Hand-over note, customer visit: fish-farm and small-harbour inspection

Their teams check nets, moorings and small hulls. Divers are dear, and the vehicle they borrow needs a crane. They want a small tethered underwater vehicle with a camera, which one person carries and launches from a skiff.

**What it must do**
- Work at 150 m in sea or fresh water, sealed to IP68.
- Run ahead at 2 m/s, climb, turn on the spot, and tilt 60 degrees up or down. It need not slide sideways.
- Send live pictures, film in 4K, and bring at least 2,500 lm of light.
- Last three hours of slow inspection on a charge. Teams fly with it, so the battery may hold no more than 100 Wh.
- Rise by itself when power fails, in either water.
- Stop every motor when the pilot says so, or when the tether is cut or unplugged.
- Stand on a deck.

**Size:** within 430 × 340 × 185 mm, to suit their case, and 5 kg at most in air.

**What it must fit**
- The existing tether: 4.5 mm thick, one twisted pair, rated pull 490 N. Its four-pin plug has an M14 × 1 sleeve, and the charger uses the same plug. The surface unit can hold 12 V on the pair.
- Their tools, up to 0.3 kg in air, on brackets with six M3 holes: two rows 50 mm apart, at 39 mm pitch, with 40 mm left open between the rows.

**Business**
- 2,000 a year.
- Works cost of €650 at most, without tether and surface unit.
- The maker assembles electronics at benches, with hand tools and a small arbor press. Bought tooling must pay back within three years.
- Dealers must be able to change a damaged thruster without soldering.

---

**Pressure, and a litre for every kilogram**

At 150 m the sea presses with 1,025 × 9.81 × 150 = 1.5 MPa. Any opening big enough to reach the electronics therefore carries tonnes. The second rule is buoyancy: each kilogram needs a litre of displacement. I aim for 4.4 kg, which leaves room under the 5 kg limit, and I must find about 4.4 litres inside the case.

**Where the thrusters go**

I put the drag at 2 m/s at 33 N (½ × 1,000 × 2² × a drag area of 0.0165 m²), an estimate until the first tank run. One central propeller could push that, but it could not turn the vehicle on the spot. Two surge thrusters 226 mm apart do both, at 16.5 N each.

Climbing and tilting need lift at both ends. Two vertical tunnels through the hull would save two thrusters. But two 60 mm bores with 3 mm walls take 132 mm of the 343 mm inside the hull, and the camera another 30 mm. The 181 mm left is too short for the 201 mm battery, which is also too wide to pass beside a bore. So I place four lift thrusters outside, 148 mm apart fore and aft and 225 mm across. With ducts 79 mm in diameter the vehicle is 305 mm wide, which the case allows.

All six share one motor and a 58 mm propeller with 50 mm pitch, three of each hand so that their torques cancel. At 2 m/s I estimate 0.14 N m at 5,750 rpm, which is 84 W at the shaft. A frameless motor of 650 rpm per volt gives 0.0147 N m per ampere, and is rated at 0.15 N m with a peak of 0.2. It needs 5,750/650 = 8.8 V plus about 2 V across winding and driver, close to what a three-cell pack gives. There is no room for a gear's losses, and no need for one. Standing still, a thruster pushes about 29 N for 0.17 N m, so that is a short-time load. Tilting is easy: the righting moment at 60 degrees is 4.4 × 9.81 × 0.0052 × sin 60° = 0.19 N m, or 0.7 N from each lift thruster.

A dry motor would need a shaft seal against 1.5 MPa, six times over. I let the water in instead. The stator is sealed in epoxy, and a 4 mm shaft of 316 runs in two flanged plastic sleeves wetted by the water. That saves six seals and cools the windings. The price is wear: 29 N on the 38 mm² thrust face is 0.8 MPa, rubbing at about 1.8 m/s. Run dry, the plastic bears less. Its life under water must be proved by an endurance run, or a harder pair fitted.

**A box that wants to be a tube**

A round tube is the better pressure vessel: at 106 mm diameter and 3 mm wall its hoop stress is only 1.5 × 53/3 = 27 MPa. But eighteen motor wires, four lamp wires and six thruster arms would need fittings on a curved wall or in the end caps, and the electronics would come out lengthwise, dragging their leads. I choose an open hull with round ends, 350 × 108 mm in plan, under one lid. The electronics drop in from above.

Milling it from solid would start with a 383 × 155 × 83 mm block, over 13 kg, for a part of under 1.7 kg. That does not fit €650. At 2,000 a year, hull and lid are die-cast in A380, and seats, threads and sealing faces are machined. Chromate and powder coat follow.

Flat walls need ribs. A plain lid 98 mm across would have to be about 10 mm thick. Mine has a 2 mm skin on ribs that make it 22.5 mm deep. In the widest gap, 23 mm clear, the skin sees 1.5 × 23²/(2 × 2²) = 99 MPa. The rib beside it, where no frame shortens its span, carries 1.5 × 21.5 × 100²/8 = 40 N m on about 340 mm³, near 120 MPa, against a yield of 160. The floor, 2.3 mm at its thinnest, spans 17.4 mm between ribs at 43 MPa.

The water also squeezes the hull's sides together. Six pairs of frames run up to the rim, and the lid's ribs fit between them with 0.03 mm of play per side and hold them apart. The water presses the lid on with 50 kN, so its ten M2.5 screws only squeeze the seal, hold the 0.7 bar of the relief valve, and take the tether's pull.

**Wet outside, dry inside**

Ducts, arms and the space under the cover flood, so they carry no pressure and can be thin mouldings. The ducts are polycarbonate for knocks. Each is double-walled, with wires and foam between the walls. The arms are handed, so there are six duct tools. To pay for that, the motor base, nose cone, rotor and shaft are the same in every thruster, and one guard serves all four lift ducts.

An arm hangs on a hollow aluminium cable entry, 16 mm in the hull wall, with an O-ring and an inside nut. A moulded peg, 22 mm away on the lift arms and 15.5 mm on the surge arms, stops it turning. One part thus holds the arm and passes its potted wires.

The hull displaces about 3 litres. Solid parts and foam supply the rest, and most of the foam sits high so that the vehicle rights itself. Two die-cut layers under the ASA cover give 289 cm³. Steel weights in the moulded belly mount trim it: three, the same in fresh water and in the sea. The mount's eight pockets let them be shifted until the vehicle lies level. A bent 8 mm aluminium rod makes the skid.

The camera looks through flat 5 mm glass, cheaper than a dome. In water this narrows its 160 degree lens to about 95 degrees. Two 1,500 lm lamps sit ahead of the front ducts. Barrel, cups and entries are turned from 6061, since they carry threads and seals.

**Current and signals**

A 9 Ah pack at 11.1 V holds 99.9 Wh. It lies low in a moulded cradle. Above it an aluminium tray carries the driver board and leads its heat into the hull; the control board stands on top. Each motor is held to 14.5 A and all six together to 42 A, below the pack's 60 A fuse. A modem uses the tether's pair. The main switch conducts only while the surface unit holds 12 V there, so a cut tether stops every motor.

**Putting it together**

Barrel, glass and bezel go on the bare hull. Complete thrusters follow, plugs first through the wall, with their nuts tightened from above. Then come camera, battery, tray, boards, lid, cover and belly. The small arbor press has yet to be tried on the tray's clinch standoffs. To change a thruster, the dealer lifts off cover and lid, pulls its plugs and undoes one 19 mm nut. For the rear lift pair the tray and boards come out too: the 15 mm notches in tray and driver board pass the wires, but not the nut. I test each vehicle under vacuum and at 15 bar.

**Check against the note**

- Size: met, 390 × 305 × 165 mm of 430 × 340 × 185. Mass: met by calculation, 4.40 kg.
- 150 m and IP68: to be tested. The edges where the lid bears on the frames reach about nine tenths of yield by my estimate, and small corners beside them go beyond it locally. That stays open: the bearing faces must widen, or a plastic analysis show that they settle.
- 2 m/s: to be tested. It needs about 10.8 V, so top speed fades as the pack empties, and the 33 N leaves out the tether, at about 11 N for each metre across the flow. Motor and winding must be reworked for both.
- Climb, turn, 60 degree tilt: met by calculation.
- 4K: met, 8 MP. Live pictures: to be tested, through the modem and the full tether. Light: 3,000 lm at the LEDs; what leaves the glass is to be tested.
- Three hours: to be tested. It allows 33 W on average, of which the lamps at full take 22 W; full speed would empty the pack in under half an hour. Battery limit: met, 99.9 Wh.
- Rising without power: to be tested. By calculation it has 34 g of lift in fresh water with its three weights. That is only about 1% of its mass, so each vehicle is trimmed in a tank of fresh water. What the squeeze at 150 m takes from hull and foam must still be worked out, and weights removed to match. Eight weights would trim it as closely for the sea, with 40 g of lift, but left in they would sink it in fresh water, by 5 × 21 − 34 = 71 g. So the same three stay in for the sea: that leaves 40 + 5 × 21 = 145 g of lift there, which the lift thrusters have to hold down with about 0.4 N each, and the three-hour test must include that.
- Motor stop: to be tested.
- Standing on deck: met; the surge ducts clear it by 14.6 mm.
- Tether plug: met, four pins and M14 × 1. Pull of 490 N: met by calculation straight up, with 123 N on each socket screw and, if the four nearest lid screws take it all, up to 171 N on each of those, plus 500 N from seal and valve; in A4-70, which must be specified, they yield at 1.5 kN. A sideways pull is to be tested.
- Tools: the screw pattern is met, 50 × 39 mm; 0.3 kg is met only in part. With the trim weights out, at 21 g of lift each, the vehicle still rises in either water with a tool whose weight under water is 3 × 21 = 63 g. A heavier one must bring its own float: 0.3 kg of steel weighs about 260 g under water. Whether their tools can carry one is a question for the customer, still open.
- Thruster change without soldering: met, by plugs that pass the nut.
- €650 and the tooling's payback: not costed, which must come before any tool is ordered. Castings, flooded motors and shared thruster parts serve it.

Other weak spots: A380 contains copper and corrodes in the sea where its coating is damaged (salt-spray tests must decide between it and low-copper A360), and the centre of buoyancy lies only 5 mm above the centre of mass, so it levels gently. The surge pair also pushes about 30 mm below the hull's middle, so under way the lift thrusters must hold its pitch.

design.py (build123d, millimetres) builds the pieces and their assembly, and ends with product, the parts list, where each made piece names the folder of its shop programs. Its other words: bodies: what moves as one, the first standing still; joins: how the copies of a body hold; joints: a tree, each at 0 in the pose drawn; cables: drawn only; order: each copy with the way it comes from, and how far; show: about six seconds of the product at work; yearly: how many are made in a year; spec: the ratings, loads, sizes and flows of such a product; turn: leaves its place by turning; drives: what moves each axis; tools: tool points with their payload; balances: it walks, flies, swims or balances. Part 1 of 3:

FILE: design.py
"""X points forward, y to port, z up. A thruster has a frame of its own: z runs along its axis from the motor's
end into the duct, and one spoke lies along x."""
import math
from functools import cache

from build123d import *


# ---------------------------------------------------------------- hull
HALF, HULL_R = 121, 54  # half the straight length, radius of the round ends
BELLY_Z = 41
AXIS_Z, RIM_Z = 90, 124  # axis of camera, lamps and lift arms; rim
BILGE_R = 23
SIDE_DRAFT, CAST_DRAFT = 2, 1.2  # outside and inside, so that the wall is thickest at the rim
MOULD_DRAFT = 0.6
WALL, FLOOR_Z, INNER_BILGE_R = 3.5, 45.3, 17  # the wall at the rim
STOCK = 0.5  # on the castings' machined faces
TAIL_Z, TAIL_T, TAIL_BLEND = 120.5, 3, 3.5
TAIL = [(-185, 31.3, 15), (-212.7, 77.5, 10), (-122.2, 77.5, 25), (-91, 51, 35), (-70, 51)]
RIB_PITCH, RIB_T, RIB_Z = 21.5, 2.6, 54.5
RIB_DIP = [(0, 51.5), (10, 51.5), (17, RIB_Z)]  # y, z; a rib is lower in the middle of the floor, where it bends least
RIB_Y, RIB_TOP_Y, RIB_KNEE = 35.5, 42, 18  # each rib runs round the bilge, where the water bends the hull most, up to the tray
FLOOR_RIBS = [132.5 - RIB_PITCH * k for k in range(13)]
STERN_RIB_X, STERN_RIB_Z = -141, 52
FRAMES = FLOOR_RIBS[1:12:2]  # these ribs run on up to the rim, where the lid's ribs hold them apart
FRAME_Y, FRAME_T, FRAME_SEAT, SHOULDER_W = 41.5, 5.5, 10, 11  # a frame's milled nose, its thickness, the nose's height, and the flat that meets it
NOTCH_R = 1.5  # in the corners where the lid's ribs hand over their load; the noses are chamfered as much
SEAL_R, SEAL_BEND, SEAL_LAND = 52.3, 5.25, 1.6  # the lid's O-ring on the rim: its middle line, tightest bend, and the rim inside that line
LID_SCREW_R, END_SCREW_ANGLE, SEAL_DODGE = 49.7, 48, 3.1  # the O-ring passes inboard of each screw
# The lid's screws only squeeze the O-ring and hold the 0.7 bar at which the valve opens, 500 N each; small ones keep their posts thin enough to cast.
LID_THREAD, LID_PITCH, LID_HOLE = 2.5, 0.45, 2.9
# Where each lid screw lies on the hull's middle line, and its bearing from there
SCREW_STATIONS = [*[(x, side * 90) for x in FRAMES[::2] for side in (1, -1)], *[(end * HALF, side * (90 - end * (90 - END_SCREW_ANGLE))) for end in (1, -1) for side in (1, -1)]]
POST_Y, POST_D, POST_DRILL, POST_TAP = 44.5, 6.4, 10, 8
TRAY_SCREWS = [(x, side * POST_Y) for x in (FLOOR_RIBS[4], FLOOR_RIBS[10]) for side in (1, -1)]
BRACKET_Z, BRACKET_SCREWS = 62, [(FLOOR_RIBS[0], side * 13) for side in (1, -1)]
SEAT_Y, SEAT_D, LEAD_IN = 51.5, 20, 0.5  # spot faces for the cable entries' flanges, and the chamfer that their O-rings pass
PAD_Y, PAD_W, PAD_MILL, PAD_DROP = 47.5, 21, 10, 15.5  # milled seats of the entries' nuts, and how far they reach below an entry, for a ring wrench
NUT_FACE = 18  # a nut bears on a flat so wide
FACE_MILL = 14  # cuts the rim and the lid's flange
NOSE_D, NOSE_X, NOSE_SEAT_X, NOSE_SEAT_D, NOSE_THREAD = 56, 178.5, 175.5, 45, 33
CAMERA_FACE_X = 185.4

# ---------------------------------------------------------------- lid and cover
FLANGE_R, FLANGE_TOP, LID_TOP, LID_T, LID_R, LID_INNER_R = 48.8, 127, 131, 2, 51.7, 49.7
LID_SEAT_Z, HEAD_ROOM, FRAME_PLAY = 131.3, 5.8, 0.03  # milled seats of socket, probe and valve; pocket round a screw
LID_RIB_T, LID_RIB = 2.6, [(16, 108.5), (34, 112), (45, 116.5), (LID_INNER_R, 120.5)]  # y, z along a rib's edge
FRAME_END, RIM_END, POST_END = (35, 41, 8.5), (43, 49, 8), (20, 28, 8.5)  # a rib widens toward what it bears on: from y, to y, width
SOCKET_X, SOCKET_FLANGE, SOCKET_PITCH, SOCKET_BORE = -35, 25, 19, 12
SOCKET_SCREWS = [(SOCKET_X + i * SOCKET_PITCH / 2, j * SOCKET_PITCH / 2) for i in (1, -1) for j in (1, -1)]
SOCKET_DRILL, SOCKET_TAP = 8, 6.5
LID_RIBS = [152, *FLOOR_RIBS[:8], SOCKET_X - SOCKET_PITCH / 2, *FLOOR_RIBS[9:], -152]
PROBE_X, VALVE_X = (FLOOR_RIBS[k] - RIB_PITCH / 2 for k in (9, 11))
PORT_THREAD, PORT_BOSS, PORT_Z = 10, 17, 123.5  # of probe and valve
LID_PORTS = [(SOCKET_X, SOCKET_BORE), (PROBE_X, PORT_THREAD), (VALVE_X, PORT_THREAD)]
HOOK_X, HOOK_W, HOOK_T, HOOK_PLAY = HALF + 50.3, 14, 1.4, 0.3  # a lug in the cover's nose lies in a groove of the lid
COVER_TOP = 143
COVER_EDGE_R, COVER_T, COVER_GAP, COVER_DRAFT = 10, 1.7, 0.3, 2.6
FIN_TOP, FIN_FOOT, FIN_CREST = 165, (-157.5, -65.5, 9), (-130, -69.5, 3.6)  # from x, to x, width
RING_D, RING_T, SOCKET_D = 31, 3, 18
TOP_FLOAT, WIDE_FLOAT = (4, 44.5), (6, 50.4)  # two layers fill the cover: thickness, half width

# ---------------------------------------------------------------- belly
PLATE_R, PLATE_T = 28.3, 2
MOUNT_X, MOUNT_L, MOUNT_W, MOUNT_Z, CHANNEL_W, CHANNEL_DEPTH = 12.5, 187, 39, 32, 15, 1.5
BELLY_SCREWS = [(7.5 + 39 * k, side * 25) for k in (-1, 0, 1) for side in (1, -1)]
BELLY_DRILL, BELLY_TAP = 9, 7
SKID_D, SKID_BARS, SKID_Y, SKID_BEND, SKID_Z = 8, (-63.5, 86), 44, 14, 33.5
SKID_SCREWS = [(x, side * 9) for x in SKID_BARS for side in (1, -1)]
SADDLE_W, SADDLE_Z = 10.4, SKID_Z + SKID_D / 2
WEIGHT, WEIGHT_PITCH, DIVIDER_T, DIVIDER_H = (15, 33, 6), 16.6, 1.2, 4  # trim weights lie in eight pockets of the mount
WEIGHT_SEATS = [sum(SKID_BARS) / 2 + WEIGHT_PITCH * (k - 3.5) for k in range(8)]
WEIGHT_Z = MOUNT_Z + PLATE_T + CHANNEL_DEPTH
FRESH_WEIGHTS = [WEIGHT_SEATS[k] for k in (4, 5, 6)]  # trimmed level for fresh water

# ---------------------------------------------------------------- thrusters
FRONT_X, REAR_X, LIFT_Y, LIFT_L = 100.5, -47.5, 112.5, 54
SURGE_X, SURGE_Y, SURGE_Z, SURGE_L = -102.5, 113, 54, 87
DUCT_R, BORE_R, RIM_H = 39.4, 30, 5.5
DUCT_CROWN = 0.3  # a lift duct's draft, from its parting
SHELL_R, SHELL_FLARE, LINER_R = 36.8, 0.8, 31.9  # the room between a duct's two walls
HUB_R, HUB_OUT, HUB_FLAT_R, DOME_R = 15.5, 5.3, 3.5, 13.5
SPOKE_W, SPOKE_RIDGE, SPOKE_Z, SPOKE_END = 7, 1.3, 0.8, 22
TAB_Z, TAB_T, TAB_W, TAB_R, SCREW_R = 8.5, 2.4, 9, 31.3, 34.4  # hold the motor base and catch the guard
CONE_Z, CONE_R, HUB_FLOOR, HUB_END = 0.3, 11.8, 7, 15.5
LEDGE_Z, CONE_FINGERS, SLIT_W, CATCH_ANGLE = 4.5, 12, 1, 30  # the nose cone's catch; its flank leans so far from the axis
TONGUE_W, TONGUE_L, PRY_W, PRY_H = 10, 15, 6, 1.2  # the guard's springy tongues, and the notches that release it
BARB, BARB_LAND, BARB_PLAY = 0.7, 0.6, 0.2  # a tongue's square barb reaches so far behind its tab
WIRE_WAY, WIRE_Z = 4.1, 11  # the channel in a spoke, and the middle of the wires in it
BED_R, BED_TOP = (13, 28), 14.5  # the resin that beds them there
TUBE_FROM, TUBE_TO, SLEEVE_D, SLEEVE_L, FLANGE_T = 2.6, 35.2, 5.5, 4, 0.75
STATOR_D, STATOR_BORE, STACK_Z, STACK_L, WINDING = 22, 9, 17, 16, 1.8
RING_OD, RING_ID, RING_Z = 27.8, 25.8, 16.5
SHAFT_D, END_PLAY, COLLAR_L = 4, 0.1, 5
DISC_Z, DISC_STEP, DISC_TOP, PILOT_D, PILOT_TOP, PROP_SCREW_R = 36.5, 38, 39.5, 8, 42, 8.5
PROP_R, PROP_PITCH, BLADE_ANGLE, BLADE_Z, PROP_Z, PROP_T = 29, 50, 40, 32, 16.3, 2
GUARD_HUB_Z, PROP_TAPER = 42.2, 0.35
FOAM_T, FOAM_Z = 4, 13.5  # foam between the duct's walls
# Each float's duct, and the angles where it begins and that it wraps, with the arm toward +y
FLOATS = {"front": (LIFT_L, 133, 198), "rear": (LIFT_L, 133, 310), "surge": (SURGE_L, 15, 354)}
KEY_RIB_H, KEY_RIB_T = 2, 1.9  # at its foot
FLOAT_NOTCH = (128, 25)  # in the middle of a surge float, for the wires: its angle, and where it ends along the axis
ARM_T, ARM_SIDE, ARM_HEEL, ARM_SWEEP, ARM_FLARE, ARM_WALL = 28, 20, -38.3, 33, 7, 2.3
STUD_X, PEG_X = -10, 12  # along a lift arm, from its duct's axis
PEG_D, PEG_HOLE, PEG_FLOOR_Y, PEG_PLAY = 5.7, 6, 50.5, 0.3  # a moulded peg clocks each arm in a pocket of the hull
VENT_W, VENT_H = 8, 0.4  # lets air and water in and out under an arm's foot
SURGE_ARM_X = (-158, -109)
SURGE_ARM = [(28, 77), (81, 77, 5), (98, 55), (112, 76.6), (57.5, 109, 14), (28, 109)]  # y, z; its underside runs flat into the duct
SURGE_PARTING = 11  # of the mould, where the arm is thickest
SURGE_STUD, SURGE_PEG_Z, SURGE_PEG_CORE = (-122, 86.5), 102, 10  # x, z; the peg stands above it, and is cored so deep
SURGE_WEB = 11.6  # joins the entry's boss to the arm's floor
POD_R, POD_X = 17.5, 59.5
POD_WALL, POD_BOSS_R = 1.8, 15.4
POD_SADDLE_R, POD_LAND_R = DUCT_R + DUCT_CROWN + 0.05, 23  # the flare ends in a land
LAMP_D, LAMP_X, LAMP_L = 30, 41.5, 18.7
LAMP_THREAD, LAMP_SHOULDER = 27, 9
STUD_D, STUD_FLANGE_D, STUD_KEY, STUD_OUT, STUD_IN, STUD_COLLAR = 16, 19.5, 6, 17.5, 11, 2.5  # lengths from the hull's seat
ARM_THREAD, NUT_THREAD, STUD_DRILL, STUD_TAP = 12, 14, 18.5, 16.5
MOTOR_WIRE, LAMP_WIRE = 1.8, 1.3  # single cores of 0.75 and 0.25 mm2

# ---------------------------------------------------------------- inside, all
BATTERY, BATTERY_STOPS, STOP_Z = (201, 60, 21), (FLOOR_RIBS[12], FLOOR_RIBS[2]), 65
BATTERY_X, BATTERY_Z = sum(BATTERY_STOPS) / 2, 68.25
CRADLE_L, CRADLE_T, CRADLE_TOP, CRADLE_PLAY = 211.4, 1.2, 66, 0.3  # it lies between the stops, and ends under the battery's leads
RUNNER_Y, CRADLE_LIP_Y = 20, 37.2  # it stands on the ribs' crests, and its lips meet their flanks
TRAY_Z, TRAY_T, TRAY_X, TRAY_EAR = 81, 2, (-96, 80), 12
BOARD_X, BOARD_W, BOARD_T, DRIVER_L, CONTROL_L = -18, 78, 1.6, 160, 116
BOARD_HOLES = [(i * 53, j * 35) for i in (1, -1) for j in (1, -1)]
DRIVER_GAP, STANDOFF_L = 3, 11
DRIVER_Z = TRAY_Z + TRAY_T + DRIVER_GAP
CONTROL_Z = DRIVER_Z + BOARD_T + STANDOFF_L
VOLTS, PEAK_AMPS, MOTORS_AMPS, CONTROL_AMPS = 11.1, 14.5, 42, 3.5  # battery; one motor; all six; the control board with its loads
CELL_PITCH = 20.5  # three motor drivers side by side at each end of the board
WINDOW_D, WINDOW_T, BARREL_THREAD, BARREL_BORE = 38, 5, 44, 26
CORD, GROOVE_W, GROOVE_DEPTH = 1.5, 2, 1.15  # small O-rings, squeezed 23%
BARREL_SEAL, WINDOW_SEAL, LAMP_SEAL, STUD_SEAL = 37, 30, 18, 13.5  # their bores
CAMERA_X, CAMERA_HOLES, BRACKET_T, BRACKET_W = 143, 34, 1.5, 41


def tan(degrees):
    return math.tan(math.radians(degrees))


def polar(r, degrees, z=0):
    return r * math.cos(math.radians(degrees)), r * math.sin(math.radians(degrees)), z


def hull_r(z):
    """Half the hull's width at that height."""
    return HULL_R - (RIM_Z - z) * tan(SIDE_DRAFT)


def room_r(z):
    """Half the width inside it."""
    return HULL_R - WALL - (RIM_Z - z) * tan(CAST_DRAFT)


def at_station(station, r):
    """The point at that distance from the hull's middle line, on a station's bearing."""
    x, y, _ = polar(r, station[1])
    return station[0] + x, y


CAST, DRAFT = tan(CAST_DRAFT), tan(MOULD_DRAFT)
UP = (Align.CENTER, Align.CENTER, Align.MIN)
DOWN = (Align.CENTER, Align.CENTER, Align.MAX)
CUT, COMMON = Mode.SUBTRACT, Mode.INTERSECT
ENTRIES = [(FRONT_X + STUD_X, AXIS_Z), (REAR_X - STUD_X, AXIS_Z), SURGE_STUD]  # x, z on each side
PEGS = [(FRONT_X + PEG_X, AXIS_Z), (REAR_X - PEG_X, AXIS_Z), (SURGE_STUD[0], SURGE_PEG_Z)]
LID_SCREWS = [at_station(station, LID_SCREW_R) for station in SCREW_STATIONS]
# Where a rib of the lid is stepped, and how far out: it meets a frame, and clears an end screw's post.
SHOULDERS = [*[((x, side * 90), FRAME_Y - FRAME_PLAY) for x in FRAMES for side in (1, -1)], *[(station, FRAME_Y + STOCK) for station in SCREW_STATIONS[-4:]]]
INNER_SCREWS = [*[(x, y, TRAY_Z) for x, y in TRAY_SCREWS], *[(x, y, BRACKET_Z) for x, y in BRACKET_SCREWS]]
NOSE = Plane((0, 0, AXIS_Z), x_dir=(0, 1, 0), z_dir=(1, 0, 0))
POD = Plane((0, 0, LIFT_L / 2), x_dir=(0, 1, 0), z_dir=(1, 0, 0))
# Front port, front starboard, rear port, rear starboard, surge port, surge starboard.
THRUSTERS = [
    *[Location((FRONT_X, side * LIFT_Y, AXIS_Z + LIFT_L / 2), (180, 0, 0)) for side in (1, -1)],
    *[Location((REAR_X, side * LIFT_Y, AXIS_Z + LIFT_L / 2), (0, 180, 0)) for side in (1, -1)],
    *[Location((SURGE_X, side * SURGE_Y, SURGE_Z), (0, -90, 180)) for side in (1, -1)],
]
# Where each cable entry's flange lies on the hull; z points into the hull.
STUDS = [Location((x, side * SEAT_Y, z), (side * 90, 0, 0)) for x, z in ENTRIES for side in (1, -1)]
# The floor of each peg's pocket; z points into the arm.
PEG_PLACES = [Location((x, side * PEG_FLOOR_Y, z), (-side * 90, 0, 0)) for x, z in PEGS for side in (1, -1)]


# ================================================================ sketches and bodies that pieces share
def outline(points, plane=Plane.XZ):
    """A polygon; a point's third number is the radius of its corner."""
    with BuildSketch() as sketch:
        Polygon(*[point[:2] for point in points], align=None)
        for point in points:
            if len(point) > 2:
                fillet(sketch.vertices().sort_by_distance((*point[:2], 0))[0], point[2])
    face = sketch.face()
    return plane * (face if face.normal_at().Z > 0 else -face)


def both_sides(points):
    """The points and their mirror images across the first coordinate's axis."""
    return [*points, *[(point[0], -point[1], *point[2:]) for point in reversed(points)]]


def slot(start, end, width, plane=Plane.XY, across=0):
    """A slot that reaches from start to end along the plane's x."""
    with BuildSketch(plane) as sketch:
        with Locations(((start + end) / 2, across)):
            SlotOverall(end - start, width)
    return sketch.sketch


def stadium(section):
    """A section in the YZ plane, led round the hull's plan."""
    with BuildPart() as half:
        extrude(section, HALF, both=True)
        revolve(section.moved(Pos(HALF, 0, 0)), Axis((HALF, 0, 0), (0, 0, -1)), 180)
        add(half.part, rotation=(0, 0, 180))
    return half.part


def seal_plan(inset, z, wall_r=None):
    """What lies so far inside the middle line of the lid's O-ring, which swings inboard of every screw."""
    r, centres = wall_r or SEAL_R - inset, [at_station(station, LID_SCREW_R - SEAL_DODGE + SEAL_BEND) for station in SCREW_STATIONS]
    with BuildSketch() as plan:
        SlotCenterToCenter(2 * HALF, 2 * r)
        with Locations(*centres):
            Circle(SEAL_BEND + inset, mode=CUT)
        on_wall = [vertex for vertex in plan.vertices() if math.hypot(max(abs(vertex.X) - HALF, 0), vertex.Y) > r - 0.01]
        fillet([vertex for vertex in on_wall if min(math.dist((vertex.X, vertex.Y), centre) for centre in centres) < SEAL_BEND + inset + 0.01], SEAL_BEND - inset)
    return Plane.XY.offset(z) * plan.face()


@cache
def hull_skin(grow=0, top=RIM_Z):
    low = BELLY_Z - grow
    return stadium(outline([(0, low), (hull_r(low) + grow, low, BILGE_R + grow), (hull_r(top) + grow, top), (0, top)], Plane.YZ))


def rib(x, top, bottom, thick, half_width):
    """A cross rib with draft, as thick as named at its free edge."""
    root = thick + 2 * abs(top - bottom) * CAST
    with BuildPart() as part:
        extrude(outline([(x - thick / 2, top), (x + thick / 2, top), (x + root / 2, bottom), (x - root / 2, bottom)]), half_width, both=True)
    return part.part


def post(x, y, top, bottom, width, reach=14):
    """A drafted post at (x, y) that runs out into the side wall."""
    with BuildPart() as part:
        for z in (top, bottom):
            grown = width + 2 * abs(top - z) * CAST
            with BuildSketch(Plane.XY.offset(z)):
                with Locations((x, y + math.copysign(reach / 2, y))):
                    SlotCenterToCenter(reach, grown, rotation=90)
        loft(ruled=True)
    return part.part


def bored(d, depth, tap=None, thread=0):
    """A drilled hole with its point, from z = 0 downward; the tapped length stands at the thread's size."""
    mouth = [(tap / 2, 0), (tap / 2, -thread), (d / 2, -thread)] if tap else [(d / 2, 0)]
    with BuildPart() as part:
        revolve(outline([(0, 0), *mouth, (d / 2, -depth), (0, -depth - d / 2 / tan(59))]))
    return part.part


def face_groove(bore):
    """The groove for an O-ring of that bore that seals against pressure from outside, from z = 0 downward."""
    with BuildPart() as groove:
        Cylinder(bore / 2 + GROOVE_W, GROOVE_DEPTH, align=DOWN)
        Cylinder(bore / 2, GROOVE_DEPTH, align=DOWN, mode=CUT)
    return groove.part


# ================================================================ hull, lid, cover, belly
@cache
def hull_room():
    top = RIM_Z + 1
    return stadium(outline([(0, FLOOR_Z), (room_r(FLOOR_Z), FLOOR_Z, INNER_BILGE_R), (room_r(top), top), (0, top)], Plane.YZ))


@cache
def between_posts():
    """The room that the posts of the lid's screws leave."""
    with BuildPart() as room:
        extrude(seal_plan(SEAL_LAND, RIM_Z + 1, room_r(RIM_Z + 1) + 0.15), FLOOR_Z - RIM_Z - 2, taper=CAST_DRAFT)
        add(hull_room(), mode=COMMON)
    return room.part


@cache
def hull_outside():
    """The hull's outer body, with the camera boss and the tail plate."""
    with BuildPart() as body:
        add(hull_skin(top=RIM_Z + STOCK))
        with Locations(NOSE.offset(NOSE_X)):
            Cone(NOSE_D / 2 + 20 * tan(1.5), NOSE_D / 2, 20, align=DOWN)
        fillet(body.edges(Select.NEW), 4)
        with BuildPart() as tail:
            extrude(outline(both_sides(TAIL), Plane.XY.offset(TAIL_Z + TAIL_T)), -TAIL_T, taper=3)
            fillet([edge for edge in tail.edges().group_by(Axis.Z)[0] if edge.center().X < TAIL[-1][0] - 12], 2)
        with BuildPart() as blend:
            root, low = hull_r(TAIL_Z) - 0.02, TAIL_Z - 2 * TAIL_BLEND
            add(stadium(outline([(0, low), (hull_r(low) - 0.02, low), (root, TAIL_Z, TAIL_BLEND), (root + 2 * TAIL_BLEND, TAIL_Z), (root + 2 * TAIL_BLEND, TAIL_Z + 1), (0, TAIL_Z + 1)], Plane.YZ)))
            extrude(outline(both_sides([(TAIL[0][0], TAIL[1][1] - 5), (-122, TAIL[1][1] - 5), (-96, 50)]), Plane.XY.offset(TAIL_Z + 1)), low - TAIL_Z - 1, taper=3, mode=COMMON)
    return body.part


def nose_recess():
    """Cores the camera boss out between the barrel's seat and the outer ring, down to the hull's skin."""
    seat, inner, outer = NOSE_SEAT_X + STOCK - NOSE_X, NOSE_SEAT_D / 2 - 0.7, NOSE_D / 2 - 2.2
    with BuildPart() as recess:
        revolve(outline([(0, 1), (0, seat), (inner, seat), (inner + 0.4, -14), (outer - 0.5, -14), (outer, 1)]))
    return recess.part.moved(NOSE.offset(NOSE_X).location) - hull_skin()


@cache
def hull_casting():
    top = RIM_Z + STOCK
    with BuildPart() as frames:
        for x in FRAMES:
            add(rib(x, top, FLOOR_Z - 1, FRAME_T, HULL_R))
        add(stadium(outline([(0, FLOOR_Z - 2), (FRAME_Y - STOCK - (top - FLOOR_Z + 3) * CAST, FLOOR_Z - 2), (FRAME_Y - STOCK, top + 1), (0, top + 1)], Plane.YZ)), mode=CUT)
    with BuildPart() as ribs:
        for x in FLOOR_RIBS:
            add(rib(x, TRAY_Z, FLOOR_Z - 1, RIB_T, HULL_R))
        add(stadium(outline([*RIB_DIP, (RIB_Y, RIB_Z, RIB_KNEE), (RIB_TOP_Y, TRAY_Z + 1), (0, TRAY_Z + 1)], Plane.YZ)), mode=CUT)
        add(frames.part)
        add(rib(STERN_RIB_X, STERN_RIB_Z, FLOOR_Z - 1, RIB_T, HULL_R))
        with BuildSketch(Plane.XY.offset(STOP_Z)):
            with Locations(*[(x, 0) for x in BATTERY_STOPS]):
                SlotOverall(36, RIB_T - 0.4, rotation=90)
        extrude(amount=FLOOR_Z - STOP_Z - 1, taper=-CAST_DRAFT)
        for x, y in TRAY_SCREWS:
            add(post(x, y, TRAY_Z, FLOOR_Z - 1, POST_D))
        for (x, z), (_, peg_z) in zip(ENTRIES, PEGS):  # the surge pads also back their pegs' pockets
            high = max(z + PAD_W / 2 + 1.5, peg_z + PEG_HOLE)
            for side in (1, -1):
                with BuildSketch(Plane.XY.offset(high)):
                    with Locations((x, side * (PAD_Y + 4.8))):
                        RectangleRounded(PAD_W, 10, 2)
                extrude(amount=FLOOR_Z - high, taper=-CAST_DRAFT)
        with Locations(*[(x, y, BRACKET_Z) for x, y in BRACKET_SCREWS]):
            Cone(4, 3.6, BRACKET_Z - FLOOR_Z + 1, align=DOWN)
        for x, y in BELLY_SCREWS:  # blind bosses, each tied to the nearest rib
            near = min(FLOOR_RIBS, key=lambda place: abs(place - x))
            extrude(slot(min(x, near) - 3.5, max(x, near) + 3.5, 7, Plane.XY.offset(FLOOR_Z + 9), y), -11, taper=-2)
    with BuildPart() as casting:
        add(hull_outside())
        add(between_posts() - ribs.part, mode=CUT)
        extrude(slot(-HALF - PLATE_R - 0.3, HALF + PLATE_R + 0.3, 2 * PLATE_R + 0.6, Plane.XY.offset(BELLY_Z - 0.5)), PLATE_T + 0.5, taper=2, mode=CUT)
        with Locations(NOSE.offset(NOSE_X)):
            Cone(NOSE_THREAD / 2 - 1.4, NOSE_THREAD / 2 - 0.7, 20, align=DOWN, mode=CUT)
        add(nose_recess(), mode=CUT)
    return casting.part


def make_hull():
    with BuildPart() as hull:
        add(hull_casting())
        # The rim, with the tops of posts and frames, is one flat face; the frames' noses are cut in the same set-up.
        extrude(slot(-HALF - HULL_R - 1, HALF + HULL_R + 1, 2 * HULL_R + 2, Plane.XY.offset(RIM_Z)), 2, mode=CUT)
        noses = [(RIM_Z - FRAME_SEAT, FRAME_Y), (RIM_Z - NOTCH_R, FRAME_Y), (RIM_Z + 1, FRAME_Y + NOTCH_R + 1)]
        extrude(outline([(y, z) for z, y in both_sides(noses)], Plane.YZ), HALF, both=True, mode=CUT)
        with Locations(*[(x, y, RIM_Z) for x, y in LID_SCREWS]):
            add(bored(LID_THREAD - LID_PITCH, POST_DRILL, LID_THREAD, POST_TAP), mode=CUT)
        with Locations(*INNER_SCREWS):
            add(bored(2.5, POST_DRILL, 3, POST_TAP), mode=CUT)
        for x, z in ENTRIES:
            for side in (1, -1):
                reach = (NUT_FACE + PAD_MILL) / 2
                extrude(slot(x - reach, x + reach, PAD_MILL, Plane.XY.offset(z - PAD_DROP), side * (PAD_Y - PAD_MILL / 2)), RIM_Z - z, mode=CUT)
        with Locations(*STUDS):
            Cylinder(SEAT_D / 2, 4, align=DOWN, mode=CUT)
            Cylinder(STUD_D / 2, 16, mode=CUT)
            Cone(STUD_D / 2 + LEAD_IN, STUD_D / 2, LEAD_IN / tan(30), align=UP, mode=CUT)
        with Locations(*PEG_PLACES):
            Cylinder(PEG_HOLE / 2, 4, align=UP, mode=CUT)
        with Locations(*[Location((x, y, BELLY_Z + PLATE_T), (180, 0, 0)) for x, y in BELLY_SCREWS]):
            add(bored(2.5, BELLY_DRILL, 3, BELLY_TAP), mode=CUT)
        with Locations(NOSE.offset(NOSE_SEAT_X)):
            Cylinder(NOSE_SEAT_D / 2, 5, align=UP, mode=CUT)
            Cylinder(NOSE_THREAD / 2, 14, align=DOWN, mode=CUT)
            add(face_groove(BARREL_SEAL), mode=CUT)
    return hull.part


@cache
def lid_room():
    low, ceiling = RIM_Z - 1, LID_TOP - LID_T
    with BuildPart() as room:
        extrude(seal_plan(SEAL_R - LID_INNER_R, low), ceiling - low, taper=CAST_DRAFT)
        extrude(outline([(HOOK_X - 2.5, low), (HOOK_X, low), (HOOK_X, ceiling), (HOOK_X - 2.8, ceiling)]), HULL_R, both=True, mode=CUT)  # metal behind the hook's groove
    return room.part


def lid_cores():
    """Pins that core the three ports."""
    with BuildPart() as pins:
        for x, d in LID_PORTS:
            with Locations((x, 0, PORT_Z)):
                Cone(d / 2 - 1, d / 2 - 1.5, LID_SEAT_Z + STOCK - PORT_Z, align=UP)
    return pins.part


def rib_end(x, side, start, y, width):
    """The wide end of one of the lid's ribs."""
    tip, half = LID_RIB[0][1], [(start, LID_RIB_T / 2 - 0.1), (y, width / 2), (HULL_R, width / 2)]
    with BuildPart() as end:
        extrude(outline([(x + across, side * along) for along, across in both_sides(half)], Plane.XY.offset(tip)), LID_TOP - tip, taper=-CAST_DRAFT)
    return end.part


@cache
def lid_casting():
    ceiling, low, tip = LID_TOP - LID_T, RIM_Z - STOCK, LID_RIB[0][1]
    with BuildPart() as ribs:
        for x in LID_RIBS:
            add(rib(x, tip, ceiling + 1, LID_RIB_T, HULL_R))
            end = FRAME_END if x in FRAMES else POST_END if x in (LID_RIBS[0], LID_RIBS[-1]) else RIM_END
            for side in (1, -1):
                add(rib_end(x, side, *end))
        add(stadium(outline([(0, tip), *LID_RIB, (LID_INNER_R + 0.5, ceiling + 1), (0, ceiling + 1)], Plane.YZ)), mode=COMMON)
        for x, d in ((PROBE_X, PORT_BOSS), (VALVE_X, PORT_BOSS), (SOCKET_X, SOCKET_BORE + 6)):
            with BuildSketch(Plane.XY.offset(PORT_Z)):
                with Locations((x, 0)):
                    Rectangle(RIB_PITCH, d)
            extrude(amount=ceiling + 1 - PORT_Z, taper=-3)
        with Locations(*[(x, y, ceiling + 1) for x, y in SOCKET_SCREWS]):
            Cone(3.4, 3.9, ceiling + 1 - LID_SEAT_Z + SOCKET_DRILL + 3.5, align=DOWN)
    with BuildPart() as casting:
        add(stadium(outline([(0, low), (HULL_R, low), (HULL_R - 0.1, FLANGE_TOP), (LID_R, FLANGE_TOP), (LID_R - 0.1, LID_TOP, 1.5), (0, LID_TOP)], Plane.YZ)))
        with BuildSketch(Plane.XY.offset(LID_TOP)):
            with Locations((SOCKET_X, 0)):
                RectangleRounded(SOCKET_FLANGE + 2, SOCKET_FLANGE + 2, 4)
            with Locations((PROBE_X, 0), (VALVE_X, 0)):
                Circle(PORT_BOSS / 2 + 1.5)
        extrude(amount=LID_SEAT_Z + STOCK - LID_TOP, taper=5)
        add(lid_room(), mode=CUT)
        add(ribs.part)
        add(lid_cores(), mode=CUT)
        for station in SCREW_STATIONS:
            with BuildSketch(Plane.XY.offset(FLANGE_TOP)):
                with Locations(at_station(station, LID_SCREW_R + 3)):
                    SlotCenterToCenter(6, HEAD_ROOM, rotation=station[1])
            extrude(amount=LID_TOP - FLANGE_TOP + 1, taper=-2, mode=CUT)
    return casting.part


def make_lid():
    """Its flange lies flat on the rim, the posts and the frames, with the O-ring in a groove; no screw passes the seal."""
    tip = LID_RIB[0][1]
    with BuildPart() as steps:
        with BuildSketch(Plane.XY.offset(RIM_Z)):
            for station, r in SHOULDERS:
                with Locations(at_station(station, r + FACE_MILL / 2)):
                    SlotCenterToCenter(SHOULDER_W, FACE_MILL, rotation=station[1] + 90)
        extrude(amount=tip - RIM_Z)
        fillet(steps.edges().group_by(Axis.Z)[-1], NOTCH_R)
    with BuildPart() as lid:
        add(lid_casting())
        with Locations((0, 0, LID_SEAT_Z)):
            Box(4 * HALF, 2 * HULL_R, 2, align=UP, mode=CUT)
        add(stadium(outline([(FLANGE_R, tip), (FLANGE_R, RIM_Z, NOTCH_R), (HULL_R + 1, RIM_Z), (HULL_R + 1, tip)], Plane.YZ)), mode=CUT)
        add(steps.part, mode=CUT)
        extrude(seal_plan(-GROOVE_W / 2, RIM_Z) - seal_plan(GROOVE_W / 2, RIM_Z), GROOVE_DEPTH, dir=(0, 0, 1), mode=CUT)
        with Locations(*[(x, y, FLANGE_TOP) for x, y in LID_SCREWS]):
            Cylinder(LID_HOLE / 2, 8, align=DOWN, mode=CUT)
        with Locations(*[(x, y, LID_SEAT_Z) for x, y in SOCKET_SCREWS]):
            add(bored(2.5, SOCKET_DRILL, 3, SOCKET_TAP), mode=CUT)
        for x, d in LID_PORTS:
            with Locations((x, 0, LID_SEAT_Z)):
                Cylinder(d / 2, 12, align=DOWN, mode=CUT)
        with Locations((HOOK_X - HOOK_PLAY, 0, FLANGE_TOP)):
            Box(6, 3 * HOOK_W, HOOK_T + 2 * HOOK_PLAY, align=(Align.MIN, Align.CENTER, Align.MIN), mode=CUT)
    return lid.part


@cache
def cover_room():
    low, high = FLANGE_TOP - 1, COVER_TOP - COVER_T
    with BuildPart() as room:
        add(stadium(outline([(0, low), (HULL_R - COVER_T + 0.05, low), (HULL_R - COVER_T + 0.05 - (high - low) * tan(COVER_DRAFT), high, COVER_EDGE_R - COVER_T), (0, high)], Plane.YZ)))
        loft([slot(FIN_FOOT[0] + 3, FIN_FOOT[1] - 1.6, FIN_FOOT[2] - 2.6, Plane.XY.offset(high - 0.5)),
              slot(FIN_CREST[0] - 5, FIN_CREST[1] - 0.8, 1.8, Plane.XY.offset(FIN_TOP - 8))], ruled=True)
    return room.part


def make_cover():
    low = FLANGE_TOP + COVER_GAP  # water floods in under the edge
    with BuildPart() as cover:
        add(stadium(outline([(0, low), (HULL_R, low), (HULL_R - (COVER_TOP - low) * tan(COVER_DRAFT), COVER_TOP, COVER_EDGE_R), (0, COVER_TOP)], Plane.YZ)))
        loft([slot(*FIN_FOOT, Plane.XY.offset(COVER_TOP)), slot(*FIN_CREST, Plane.XY.offset(FIN_TOP))], ruled=True)
        fillet(cover.faces().filter_by(Plane.XY).sort_by(Axis.Z)[-2].inner_wires()[0].edges(), 2.5)
        fillet(cover.edges().group_by(Axis.Z)[-1], 1.2)
        add(cover_room(), mode=CUT)
        with Locations((SOCKET_X, 0, COVER_TOP)):
            Cylinder(SOCKET_D / 2 + 0.5, 2 * COVER_T, mode=CUT)
            Box(2.5, RING_D / 2 + 0.6, 2 * COVER_T, align=(Align.CENTER, Align.MIN, Align.CENTER), mode=CUT)  # air leaves past the ring's edge
        root = HALF + HULL_R - COVER_T + 0.5
        extrude(outline([(HOOK_X, low), (root, low), (root, low + HOOK_T + 0.2), (HOOK_X, low + HOOK_T)]), HOOK_W / 2, both=True)
    return cover.part


FLOAT_HOLES = [(PROBE_X, 21), (VALVE_X, 21)]  # place, diameter
FLOAT_VENT = [(3, 14), (14, 14, 3), (14, -14, 3)]  # half of the socket's room and of the way for the air


def float_edge(r):
    vent = [(FLOAT_VENT[0][0], r), *FLOAT_VENT]
    return [*[(i * (HALF + r), j * r, r - 0.1) for i, j in ((-1, 1), (-1, -1), (1, -1), (1, 1))],
            *[(SOCKET_X + x, *rest) for x, *rest in vent], *[(SOCKET_X - x, *rest) for x, *rest in reversed(vent)]]


def cover_float(thick, r):
    """Rigid foam, bonded under the cover, which it stiffens."""
    with BuildPart() as foam:
        extrude(outline(float_edge(r), Plane.XY), thick)
        for x, d in FLOAT_HOLES:
            with Locations((x, 0, 0)):
                Hole(d / 2)
    return foam.part


def make_top_float():
    return cover_float(*TOP_FLOAT)


def make_wide_float():
    return cover_float(*WIDE_FLOAT)


def mount_body(inset):
    """The accessory mount with its two saddles and its channel; with an inset, the room behind it."""
    top, low, ends = BELLY_Z + PLATE_T + inset, MOUNT_Z + inset, MOUNT_L / 2 - inset
    with BuildPart() as body:
        extrude(slot(MOUNT_X - ends, MOUNT_X + ends, MOUNT_W - 2 * inset, Plane.XY.offset(top)), low - top, taper=1.5)
        fillet(body.edges().group_by(Axis.Z)[0], 4.5 - inset)
        for x in SKID_BARS:
            half = SADDLE_W / 2 + inset
            extrude(outline([(x - half + 1, SADDLE_Z + inset), (x + half - 1, SADDLE_Z + inset), (x + half + 0.3, low - 1), (x - half - 0.3, low - 1)]), MOUNT_W, both=True, mode=CUT)
        with Locations((sum(SKID_BARS) / 2, 0, low)):
            Box(SKID_BARS[1] - SKID_BARS[0], CHANNEL_W + 2 * inset, 2 * CHANNEL_DEPTH, mode=CUT)
    return body.part


def make_belly_plate():
    with BuildPart() as plate:
        extrude(slot(-HALF - PLATE_R, HALF + PLATE_R, 2 * PLATE_R, Plane.XY.offset(BELLY_Z)), PLATE_T)
        add(mount_body(0))
        add(mount_body(PLATE_T), mode=CUT)
        with BuildPart() as dividers:
            for x in (*WEIGHT_SEATS, WEIGHT_SEATS[-1] + WEIGHT_PITCH):
                add(rib(x - WEIGHT_PITCH / 2, WEIGHT_Z + DIVIDER_H, MOUNT_Z, DIVIDER_T, MOUNT_W))
            add(mount_body(PLATE_T - 0.3), mode=COMMON)
        with Locations(*BELLY_SCREWS, *SKID_SCREWS, *[(x, 0) for x in SKID_BARS]):  # the last two flood the mount
            Cylinder(1.7, 2 * AXIS_Z, mode=CUT)
    return plate.part


def make_trim_weight():
    """24 g, and 21 g in water."""
    return slab(*WEIGHT)


WEIGHT_PAD = (8 * WEIGHT_PITCH - 2, 30, 2, 3)  # soft foam on the hull: presses the weights down, and keeps them off the aluminium


def make_weight_pad():
    return slab(*WEIGHT_PAD)


SKID_GAP = 0.4  # the rod's ends meet between the front bar's screws
SKID_PATH = [(SKID_BARS[1], SKID_GAP / 2, SKID_Z), (SKID_BARS[1], SKID_Y, SKID_Z), (SKID_BARS[1], SKID_Y, SKID_D / 2), (SKID_BARS[0], SKID_Y, SKID_D / 2), (SKID_BARS[0], SKID_Y, SKID_Z)]


def make_skid():
    with BuildPart() as skid:
        with BuildLine() as path:
            FilletPolyline(both_sides(SKID_PATH), radius=SKID_BEND)
        with BuildSketch(Plane(SKID_PATH[0], z_dir=(0, 1, 0))):
            Circle(SKID_D / 2)
        sweep(path=path.wire())
        with Locations(*[(x, y, SADDLE_Z) for x, y in SKID_SCREWS]):
            Cylinder(1.5, SKID_D + 1, align=DOWN, mode=CUT)  # M3, through
    return skid.part


# ================================================================ ducts
def duct_body(length, widest, past=0):
    """A duct's outer wall as a solid; its draft runs both ways from the widest place."""
    start, end = RIM_H - past, length - RIM_H
    if widest > RIM_H:
        side = [(DUCT_R, start), (DUCT_R + DUCT_CROWN, widest), (DUCT_R, end)]
    else:
        side = [(DUCT_R + past * DRAFT, start), (DUCT_R - (end - widest) * DRAFT, end)]
    with BuildPart() as body:
        revolve(outline([(0, start), *side, (0, end)]))
    return body.part


@cache
def duct_room(length, kind):
    """What is cored out of a duct; three tabs stay for the motor base's screws and the guard's catch."""
    with BuildPart() as room:
        revolve(outline([(0, 0), (SHELL_R + TAB_Z * DRAFT, 0), (SHELL_R, TAB_Z), (SHELL_R + SHELL_FLARE, length), (0, length)]))
        with BuildSketch(Plane.XY.offset(TAB_Z)):
            with PolarLocations(SHELL_R, 3, start_angle=60):
                Rectangle(14, TAB_W)
            Circle(TAB_R, mode=CUT)
            with PolarLocations(SCREW_R, 3, start_angle=60):
                Circle(1.2, mode=CUT)
        extrude(amount=TAB_T, mode=CUT)
        _, start, wrap = FLOATS[kind]
        for angle in sorted({start - 3, (start + wrap + 3) % 360}):  # a rib at the float's ends lets the guard in one way only
            with BuildSketch(Plane.XY.offset(TAB_Z)):
                with PolarLocations(SHELL_R, 1, start_angle=angle):
                    Rectangle(2 * KEY_RIB_H, KEY_RIB_T)
            extrude(amount=LIFT_L - RIM_H - 1 - TAB_Z, taper=MOULD_DRAFT, mode=CUT)
    return room.part


def pry_notch(length, angle):
    """Under the guard's rim, on the side toward the hull"""
    return vane(PRY_W, length - RIM_H - PRY_H, length, angle, SHELL_R, DUCT_R + 1, lean=1)


ROOT_Y = LIFT_Y - hull_r(AXIS_Z)  # a lift arm's root, from its duct's axis
SURGE_FRAME = THRUSTERS[4].inverse()
# The faces of an arm's boss and peg; z points into the hull.
LIFT_STUD = Plane((STUD_X, LIFT_Y - SEAT_Y - STUD_COLLAR, LIFT_L / 2), x_dir=(1, 0, 0), z_dir=(0, 1, 0))
LIFT_PEG = Plane((PEG_X, LIFT_Y - PEG_FLOOR_Y - PEG_PLAY, LIFT_L / 2), x_dir=(1, 0, 0), z_dir=(0, 1, 0))
SURGE_STUD_PLANE = Plane(SURGE_FRAME * STUDS[4]).offset(-STUD_COLLAR)
SURGE_PEG = Plane(SURGE_FRAME * PEG_PLACES[4] * Rot(180, 0, 0)).offset(-PEG_PLAY)
PEG_OUT = SEAT_Y + STUD_COLLAR - PEG_FLOOR_Y - PEG_PLAY  # beyond the boss's face


def arm_section(y, inset=0, heel=None):
    """A lift arm's section at that distance from its duct's axis."""
    if heel is None:
        heel = ARM_HEEL + (ROOT_Y - y) * tan(ARM_SWEEP) + inset / math.cos(math.radians(ARM_SWEEP))
    return slot(heel, ARM_SIDE - inset, ARM_T - 2 * inset, Plane.XZ.offset(-y), LIFT_L / 2)


def lift_foot(start, end):
    """The prism that bounds a lift arm's flare; the flare ends in a land."""
    with BuildPart() as foot:
        extrude(arm_section(start, -5.5, ARM_HEEL - 2.5), end - start, dir=(0, 1, 0))
    return foot.part


def stud_boss(plane, depth, ribs, r=8.4):
    """The boss for a cable entry or a peg, with ribs across it: (angle, length)."""
    with BuildPart() as boss:
        Cone(r + depth * DRAFT, r, depth, align=DOWN)
        for angle, length in ribs:
            with BuildSketch(Plane.XY.offset(-0.5)):
                Rectangle(length, 1.6, rotation=angle)
            extrude(amount=-depth, taper=-MOULD_DRAFT)
    return boss.part.moved(plane.location)


def stud_core(plane, depth):
    with BuildPart() as pin:
        with Locations(plane.offset(1)):
            Cone(5.35 - depth * DRAFT, 5.35, depth, align=DOWN)
    return pin.part


def peg(plane):
    """It stands on its boss, and has a lead-in."""
    r = PEG_D / 2
    return turned([(0, -PEG_OUT), (r, -PEG_OUT), (r - 0.04, -0.5), (r - 0.5, 0), (0, 0)]).moved(plane.location)


def peg_core(plane, depth):
    with BuildPart() as pin:
        with Locations(plane.offset(1)):
            Cone(1.4 - depth * DRAFT, 1.4, depth, align=DOWN)
    return pin.part


@cache
def lift_arm_room():
    with BuildPart() as room:
        loft([arm_section(ROOT_Y + 3, ARM_WALL - 0.4), arm_section(28, ARM_WALL + 0.3)], ruled=True)
        add(duct_body(LIFT_L, LIFT_L / 2), mode=CUT)
        add(stud_boss(LIFT_STUD, 26, [(90, 30), (0, 64)]), mode=CUT)
        add(stud_core(LIFT_STUD, 28))
        add(stud_boss(LIFT_PEG.offset(-PEG_OUT), 26, [(90, 30)], PEG_D / 2), mode=CUT)
    return room.part


def vent(x):
    """A shallow channel up the hull's side, under an arm's foot."""
    with BuildPart() as channel:
        add(hull_skin(VENT_H))
        with Locations((x, 0, AXIS_Z)):
            Box(VENT_W, 4 * HULL_R, 2 * ARM_T, mode=COMMON)
    return channel.part


POD_SEAT = LAMP_X + LAMP_SHOULDER - POD_WALL  # a lamp clamps its pod's inner flange on the duct's boss here


@cache
def pod_room():
    """Behind the pod's flange."""
    with BuildPart() as room:
        revolve(outline([(0, 30), (POD_LAND_R, 30), (POD_BOSS_R + 0.4, 42.5, 18), (POD_BOSS_R + 0.2, POD_SEAT), (0, POD_SEAT)]))
    return room.part.moved(POD.location)


def make_lamp_pod():
    """The fairing round a lamp; its saddle on the duct keeps it from turning."""
    with BuildPart() as pod:
        side = [(27, 0), (POD_X, 0), (POD_X, POD_R, 0.8), (43, POD_R + 0.25, 22), (33.6, POD_LAND_R), (27, POD_LAND_R + 0.3)]
        revolve(outline(side, Plane.XY.offset(LIFT_L / 2)), Axis(POD.origin, POD.z_dir))
        add(pod_room(), mode=CUT)
        Cylinder(POD_SADDLE_R, LIFT_L + 2, align=UP, mode=CUT)
        with Locations(POD.offset(POD_X)):
            Cone(LAMP_D / 2 + 0.1, LAMP_D / 2 + 0.25, POD_X - POD_SEAT - POD_WALL, align=DOWN, mode=CUT)
            Cylinder(LAMP_THREAD / 2 + 0.15, POD_X - BORE_R, align=DOWN, mode=CUT)
    return pod.part


@cache
def lift_moulding(front):
    """A lift duct with its arm toward +y, as it leaves the mould; the front ones have a boss for a lamp."""
    frame = THRUSTERS[0 if front else 3].inverse()
    with BuildPart() as arm:
        loft([arm_section(ROOT_Y + 4), arm_section(26)], ruled=True)
        add(hull_skin(0.9).moved(frame))
        fillet(arm.edges(Select.NEW), ARM_FLARE)
        add(lift_foot(20, ROOT_Y + 5), mode=COMMON)
        add(hull_skin().moved(frame), mode=CUT)
        add(vent(ENTRIES[0 if front else 1][0]).moved(frame), mode=CUT)
    with BuildPart() as duct:
        add(duct_body(LIFT_L, LIFT_L / 2))
        add(arm.part)
        fillet(duct.edges(Select.NEW), 2)
        if front:
            with Locations(POD.offset(POD_SEAT)):
                Cylinder(POD_BOSS_R, POD_SEAT - BORE_R, align=DOWN)
                Cone(LAMP_THREAD / 2 - 1.1, LAMP_THREAD / 2 - 0.8, POD_SEAT - BORE_R, align=DOWN, mode=CUT)
        add(lift_arm_room(), mode=CUT)
        add(peg(LIFT_PEG))
        add(peg_core(LIFT_PEG, 21), mode=CUT)
        add(duct_room(LIFT_L, "front" if front else "rear"), mode=CUT)
        add(pry_notch(LIFT_L, 90), mode=CUT)
    return duct.part


def surge_prism(grow, start, end):
    """A prism along y round the surge arm's root."""
    (rear, front), low, high = SURGE_ARM_X, SURGE_ARM[0][1] - grow, SURGE_ARM[-1][1] + grow
    with BuildPart() as prism:
        corners = [(front + 0.6 * grow, low, 9), (front + 0.6 * grow, high, 9), (rear - 0.6 * grow, high - 0.6, 13), (rear - 0.6 * grow, low + 0.6, 13)]
        extrude(outline(corners, Plane.XZ.offset(-start)), end - start, dir=(0, 1, 0))
    return prism.part

@cache
def surge_arm_room():
    """Cored from the root; the roof follows the arm's sloping back."""
    (rear, front), low, high = SURGE_ARM_X, SURGE_ARM[0][1] + ARM_WALL, SURGE_ARM[-1][1] - ARM_WALL
    with BuildPart() as room:
        corners = [(front - ARM_WALL + 0.4, low - 0.4, 3), (front - ARM_WALL + 0.4, high + 0.4, 3), (rear + ARM_WALL - 0.4, high - 0.2, 7), (rear + ARM_WALL - 0.4, low + 0.2, 7)]
        extrude(outline(corners, Plane.XZ.offset(-30)), 68, dir=(0, 1, 0), taper=MOULD_DRAFT)
        add(duct_body(SURGE_L, RIM_H).moved(THRUSTERS[4]), mode=CUT)
        add(stud_boss(SURGE_STUD_PLANE, 44, [(0, 50), (90, 44)]).moved(THRUSTERS[4]), mode=CUT)
        (x, z), half = SURGE_STUD, SURGE_WEB / 2
        extrude(outline([(x - half, z), (x - half, low - 2), (x + half, low - 2), (x + half, z)], Plane.XZ.offset(-SEAT_Y - STUD_COLLAR - 1)), 43, dir=(0, 1, 0), taper=-MOULD_DRAFT, mode=CUT)
        add(stud_core(SURGE_STUD_PLANE, 45).moved(THRUSTERS[4]))
        add(stud_boss(SURGE_PEG.offset(-PEG_OUT), 24, [], PEG_D / 2).moved(THRUSTERS[4]), mode=CUT)
        with Locations(STUDS[4]):
            Cone(SEAT_D / 2 + 0.1, SEAT_D / 2 + 0.3, 2 * STUD_COLLAR)  # room for the entry's flange
        (y0, z0), (y1, z1) = SURGE_ARM[3][:2], SURGE_ARM[4][:2]
        roof = [(rear, z0 - 10), (rear + 6.5, z0 - 2.6), (front - 4, z0 - 2.6), (front, z0 - 7), (front, high), (rear, high)]
        extrude(outline(roof, Plane.XZ.offset(-y0)), 85, dir=(0, y1 - y0, z1 - z0), mode=CUT)
    return room.part.moved(SURGE_FRAME)


@cache
def surge_moulding():
    """A surge duct with its arm toward +y, as it leaves the mould."""
    rear, front = SURGE_ARM_X
    with BuildPart() as arm:
        extrude(outline(SURGE_ARM, Plane.YZ.offset(front)), rear - front, taper=MOULD_DRAFT)
        ends = arm.edges().group_by(Axis.X)
        for edges, radius in ((ends[0], 7.5), (ends[-1], 4.5)):
            fillet([edge for edge in edges if edge.center().Y > 35 and (edge.center() - Vector(edge.center().X, SURGE_Y, SURGE_Z)).length > 25], radius)
        add(hull_skin(0.9))
        fillet(arm.edges(Select.NEW), 6)
        add(surge_prism(4.5, 20, 75) + Pos(0, SURGE_Y, SURGE_Z) * Box(400, 100, 120), mode=COMMON)
        add(hull_skin(), mode=CUT)
        add(vent(SURGE_STUD[0] - 2 * VENT_W), mode=CUT)
    with BuildPart() as duct:
        add(duct_body(SURGE_L, RIM_H, past=10))
        add(arm.part.moved(SURGE_FRAME))
        fillet(duct.edges(Select.NEW), 2)
        with Locations((0, 0, RIM_H)):
            Cylinder(DUCT_R + 12, 12, align=DOWN, mode=CUT)
        add(surge_arm_room(), mode=CUT)
        add(peg(SURGE_PEG))
        add(peg_core(SURGE_PEG, SURGE_PEG_CORE), mode=CUT)
        add(duct_room(SURGE_L, "surge"), mode=CUT)
        add(pry_notch(SURGE_L, 90), mode=CUT)
    return duct.part


def tapped_duct(moulding, stud, side, pod=False):
    with BuildPart() as duct:
        add(moulding)
        with Locations(stud):
            add(bored(ARM_THREAD - 1, STUD_DRILL, ARM_THREAD, STUD_TAP), mode=CUT)
        if pod:
            with Locations(POD.offset(POD_X)):
                Cylinder(LAMP_THREAD / 2, POD_X - BORE_R, align=DOWN, mode=CUT)
        if side < 0:
            mirror(about=Plane.XZ, mode=Mode.REPLACE)
    return duct.part


def make_front_port_duct():
    return tapped_duct(lift_moulding(True), LIFT_STUD, 1, pod=True)


def make_front_starboard_duct():
    return tapped_duct(lift_moulding(True), LIFT_STUD, -1, pod=True)


def make_rear_port_duct():
    return tapped_duct(lift_moulding(False), LIFT_STUD, -1)


def make_rear_starboard_duct():
    return tapped_duct(lift_moulding(False), LIFT_STUD, 1)


def make_surge_port_duct():
    return tapped_duct(surge_moulding(), SURGE_STUD_PLANE, 1)


def make_surge_starboard_duct():
    return tapped_duct(surge_moulding(), SURGE_STUD_PLANE, -1)


# ================================================================ motor base, cone, guards, propellers
def dome(inset=0):
    """A hub's round end, from its flat to the plane of the rim's seam."""
    tip, foot = (HUB_FLAT_R - inset / 3, inset - HUB_OUT), (HUB_R - inset, RIM_H)
    with BuildPart() as body:
        with BuildSketch(Plane.XZ):
            with BuildLine():
                Polyline(tip, (0, tip[1]), (0, RIM_H), foot)
                RadiusArc(foot, tip, DOME_R - inset)
            make_face()
        revolve()
    return body.part


def duct_end(outer, bore):
    """What motor base and guard share up to the seam: the rounded rim, the hub's dome and three ridged spokes."""
    with BuildPart() as end:
        revolve(outline([(bore, RIM_H), (bore + 0.1, 0, 4), (outer - 0.1, 0, 4.8), (outer, RIM_H)]))
        add(dome())
        for angle in (0, 120, 240):
            ridge = [(-SPOKE_W / 2, RIM_H), (-SPOKE_RIDGE / 2, SPOKE_Z), (SPOKE_RIDGE / 2, SPOKE_Z), (SPOKE_W / 2, RIM_H)]
            extrude(outline(ridge, Plane.YZ.rotated((0, 0, angle)).offset(11)), SCREW_R - 11)
    return end.part


def rim_groove(inner, outer):
    return outline([(inner, RIM_H), (inner + 0.1, 2, 1.8), (outer - 0.1, 2, 2), (outer, RIM_H)])


def vane(width, start, end, angle, inner, outer, lean=-1):
    """A spoke's body beyond the seam, or with lean 1 the channel in it."""
    far = width / 2 + lean * (end - start) * DRAFT
    with BuildPart() as body:
        extrude(outline([(-width / 2, start), (width / 2, start), (far, end), (-far, end)], Plane.YZ.rotated((0, 0, angle)).offset(inner)), outer - inner)
    return body.part


def spoke_channel(angle, inner, outer, top):
    """The way for the wires; outside the hub it is deeper."""
    floor, start = HUB_FLOOR + 2, HUB_R - 0.6
    with BuildPart() as channel:
        add(vane(WIRE_WAY, floor, top, angle, inner, outer, lean=1))
        extrude(outline([(-WIRE_WAY / 2, floor), (-1.4, RIM_H - 0.5), (1.4, RIM_H - 0.5), (WIRE_WAY / 2, floor)], Plane.YZ.rotated((0, 0, angle)).offset(start)), outer - start)
    return channel.part


def cone_windows():
    """Drain holes in the hub's floor; they also form the ledges that catch the nose cone."""
    with BuildPart() as windows:
        for angle in (60, 180, 300):
            section = [(CONE_R - 1.7, LEDGE_Z), (CONE_R + 0.25, LEDGE_Z), (CONE_R + 0.35, HUB_FLOOR + 2.5), (CONE_R - 1.85, HUB_FLOOR + 2.5)]
            revolve(outline(section, Plane.XZ.rotated((0, 0, angle - 17))), revolution_arc=34)
    return windows.part


@cache
def motor_base_moulding():
    with BuildPart() as base:
        add(duct_end(DUCT_R, BORE_R))
        with Locations((0, 0, CONE_Z)):
            Cylinder(HUB_R, 8, align=DOWN, mode=CUT)
        revolve(rim_groove(LINER_R, SHELL_R + 0.4), mode=CUT)
        with BuildPart() as skirt:
            for angle in (0, 120, 240):
                add(vane(SPOKE_W, RIM_H, SPOKE_END, angle, 11, LINER_R + 1))
            revolve(outline([(0, RIM_H), (LINER_R - 0.2, RIM_H), (LINER_R - 0.4, SPOKE_END), (BORE_R - 1, SPOKE_END), (HUB_R + 1.5, HUB_END), (0, HUB_END)]), mode=COMMON)
            with Locations((0, 0, RIM_H)):
                Cone(HUB_R, HUB_R - (HUB_END - RIM_H) * DRAFT, HUB_END - RIM_H, align=UP)
        # The two rooms of the hub: collar below the floor, motor leads above it.
        revolve(outline([(0, 0), (CONE_R + 0.08, 0), (CONE_R, HUB_FLOOR), (0, HUB_FLOOR)]), mode=CUT)
        revolve(outline([(0, HUB_FLOOR + 2), (HUB_R - 2.2, HUB_FLOOR + 2, 1), (HUB_R - 2, HUB_END + 1), (0, HUB_END + 1)]), mode=CUT)
        for angle in (60, 180, 300):
            ledge = [(CONE_R + 0.25, LEDGE_Z - 2.8), (CONE_R - 0.45, LEDGE_Z - 1.3), (CONE_R - 0.45, LEDGE_Z), (CONE_R + 0.25, LEDGE_Z)]
            revolve(outline(ledge, Plane.XZ.rotated((0, 0, angle - 14))), revolution_arc=28)
        add(cone_windows(), mode=CUT)
        for angle in (0, 120, 240):  # any spoke takes the motor's wires
            add(spoke_channel(angle, 11, LINER_R + 2, SPOKE_END + 1), mode=CUT)
        # The bearing tube, which also carries the stator.
        seat = STATOR_BORE / 2 - 0.03
        revolve(outline([(0, TUBE_FROM), (4.9, TUBE_FROM), (5, HUB_FLOOR), (5.4, HUB_FLOOR + 2), (5.3, STACK_Z), (seat, STACK_Z), (seat - (TUBE_TO - STACK_Z) * DRAFT, TUBE_TO), (0, TUBE_TO)]))
        middle = (TUBE_FROM + TUBE_TO) / 2
        revolve(outline([(0, 0), (2.55, 0), (2.55 - middle * DRAFT, middle), (2.55, 2 * middle), (0, 2 * middle)]), mode=CUT)
        with Locations((0, 0, RIM_H)):
            with PolarLocations(SCREW_R, 3, start_angle=60):
                Box(6.4, 4.6, 3.7, align=DOWN)
                Cone(2.35, 2.3, TAB_Z - RIM_H, align=UP)
        with Locations((0, 0, TAB_Z)):
            with PolarLocations(SCREW_R, 3, start_angle=60):
                Cone(0.82, 0.88, 6.5, align=DOWN, mode=CUT)
    return base.part


def make_motor_base():
    with BuildPart() as base:
        add(motor_base_moulding())
        Cylinder(SLEEVE_D / 2, 2 * LIFT_L, mode=CUT)  # reamed in line for the two sleeves
    return base.part


CONE_BEAD = LEDGE_Z + 0.4 / tan(CATCH_ANGLE) - 0.05


def cone_blank():
    with BuildPart() as cone:
        add(dome())
        with Locations((0, 0, CONE_Z)):
            Cylinder(HUB_R + 1, RIM_H, align=UP, mode=CUT)
        add(dome(1.5), mode=CUT)
        skirt, tip = CONE_R - 0.52, HUB_FLOOR - 0.3
        revolve(outline([(skirt - 1.2, -1), (skirt + 0.1, -1), (skirt, LEDGE_Z - 0.05), (skirt + 0.4, CONE_BEAD), (skirt + 0.39, CONE_BEAD + 0.3), (skirt - 0.05, tip), (skirt - 1, tip)]))
    return cone.part


def cone_notch(outer):
    """For a blade"""
    return vane(PRY_W / 2, CONE_Z - 0.5, CONE_Z + 1, 180, CONE_R - 0.1, outer, lean=1)


def make_nose_cone():
    """Its skirt is slit into fingers; about 25 N pulls it off, and a blade in the notch at its edge starts it."""
    with BuildPart() as cone:
        add(cone_blank())
        for k in range(CONE_FINGERS):
            add(vane(SLIT_W, CONE_Z, HUB_FLOOR, 360 / CONE_FINGERS * (k + 0.5), CONE_R - 2.5, CONE_R + 0.2, lean=1), mode=CUT)
        add(cone_notch(HUB_R), mode=CUT)
    return cone.part


def guard_slits(length, inner, outer):
    """They free a tongue of the liner at each of the duct's tabs."""
    spread = math.degrees((TONGUE_W + SLIT_W) / 2 / BORE_R)
    return [vane(SLIT_W, length - RIM_H - TONGUE_L, length, angle + side * spread, inner, outer, lean=1) for angle in (60, 180, 300) for side in (1, -1)]
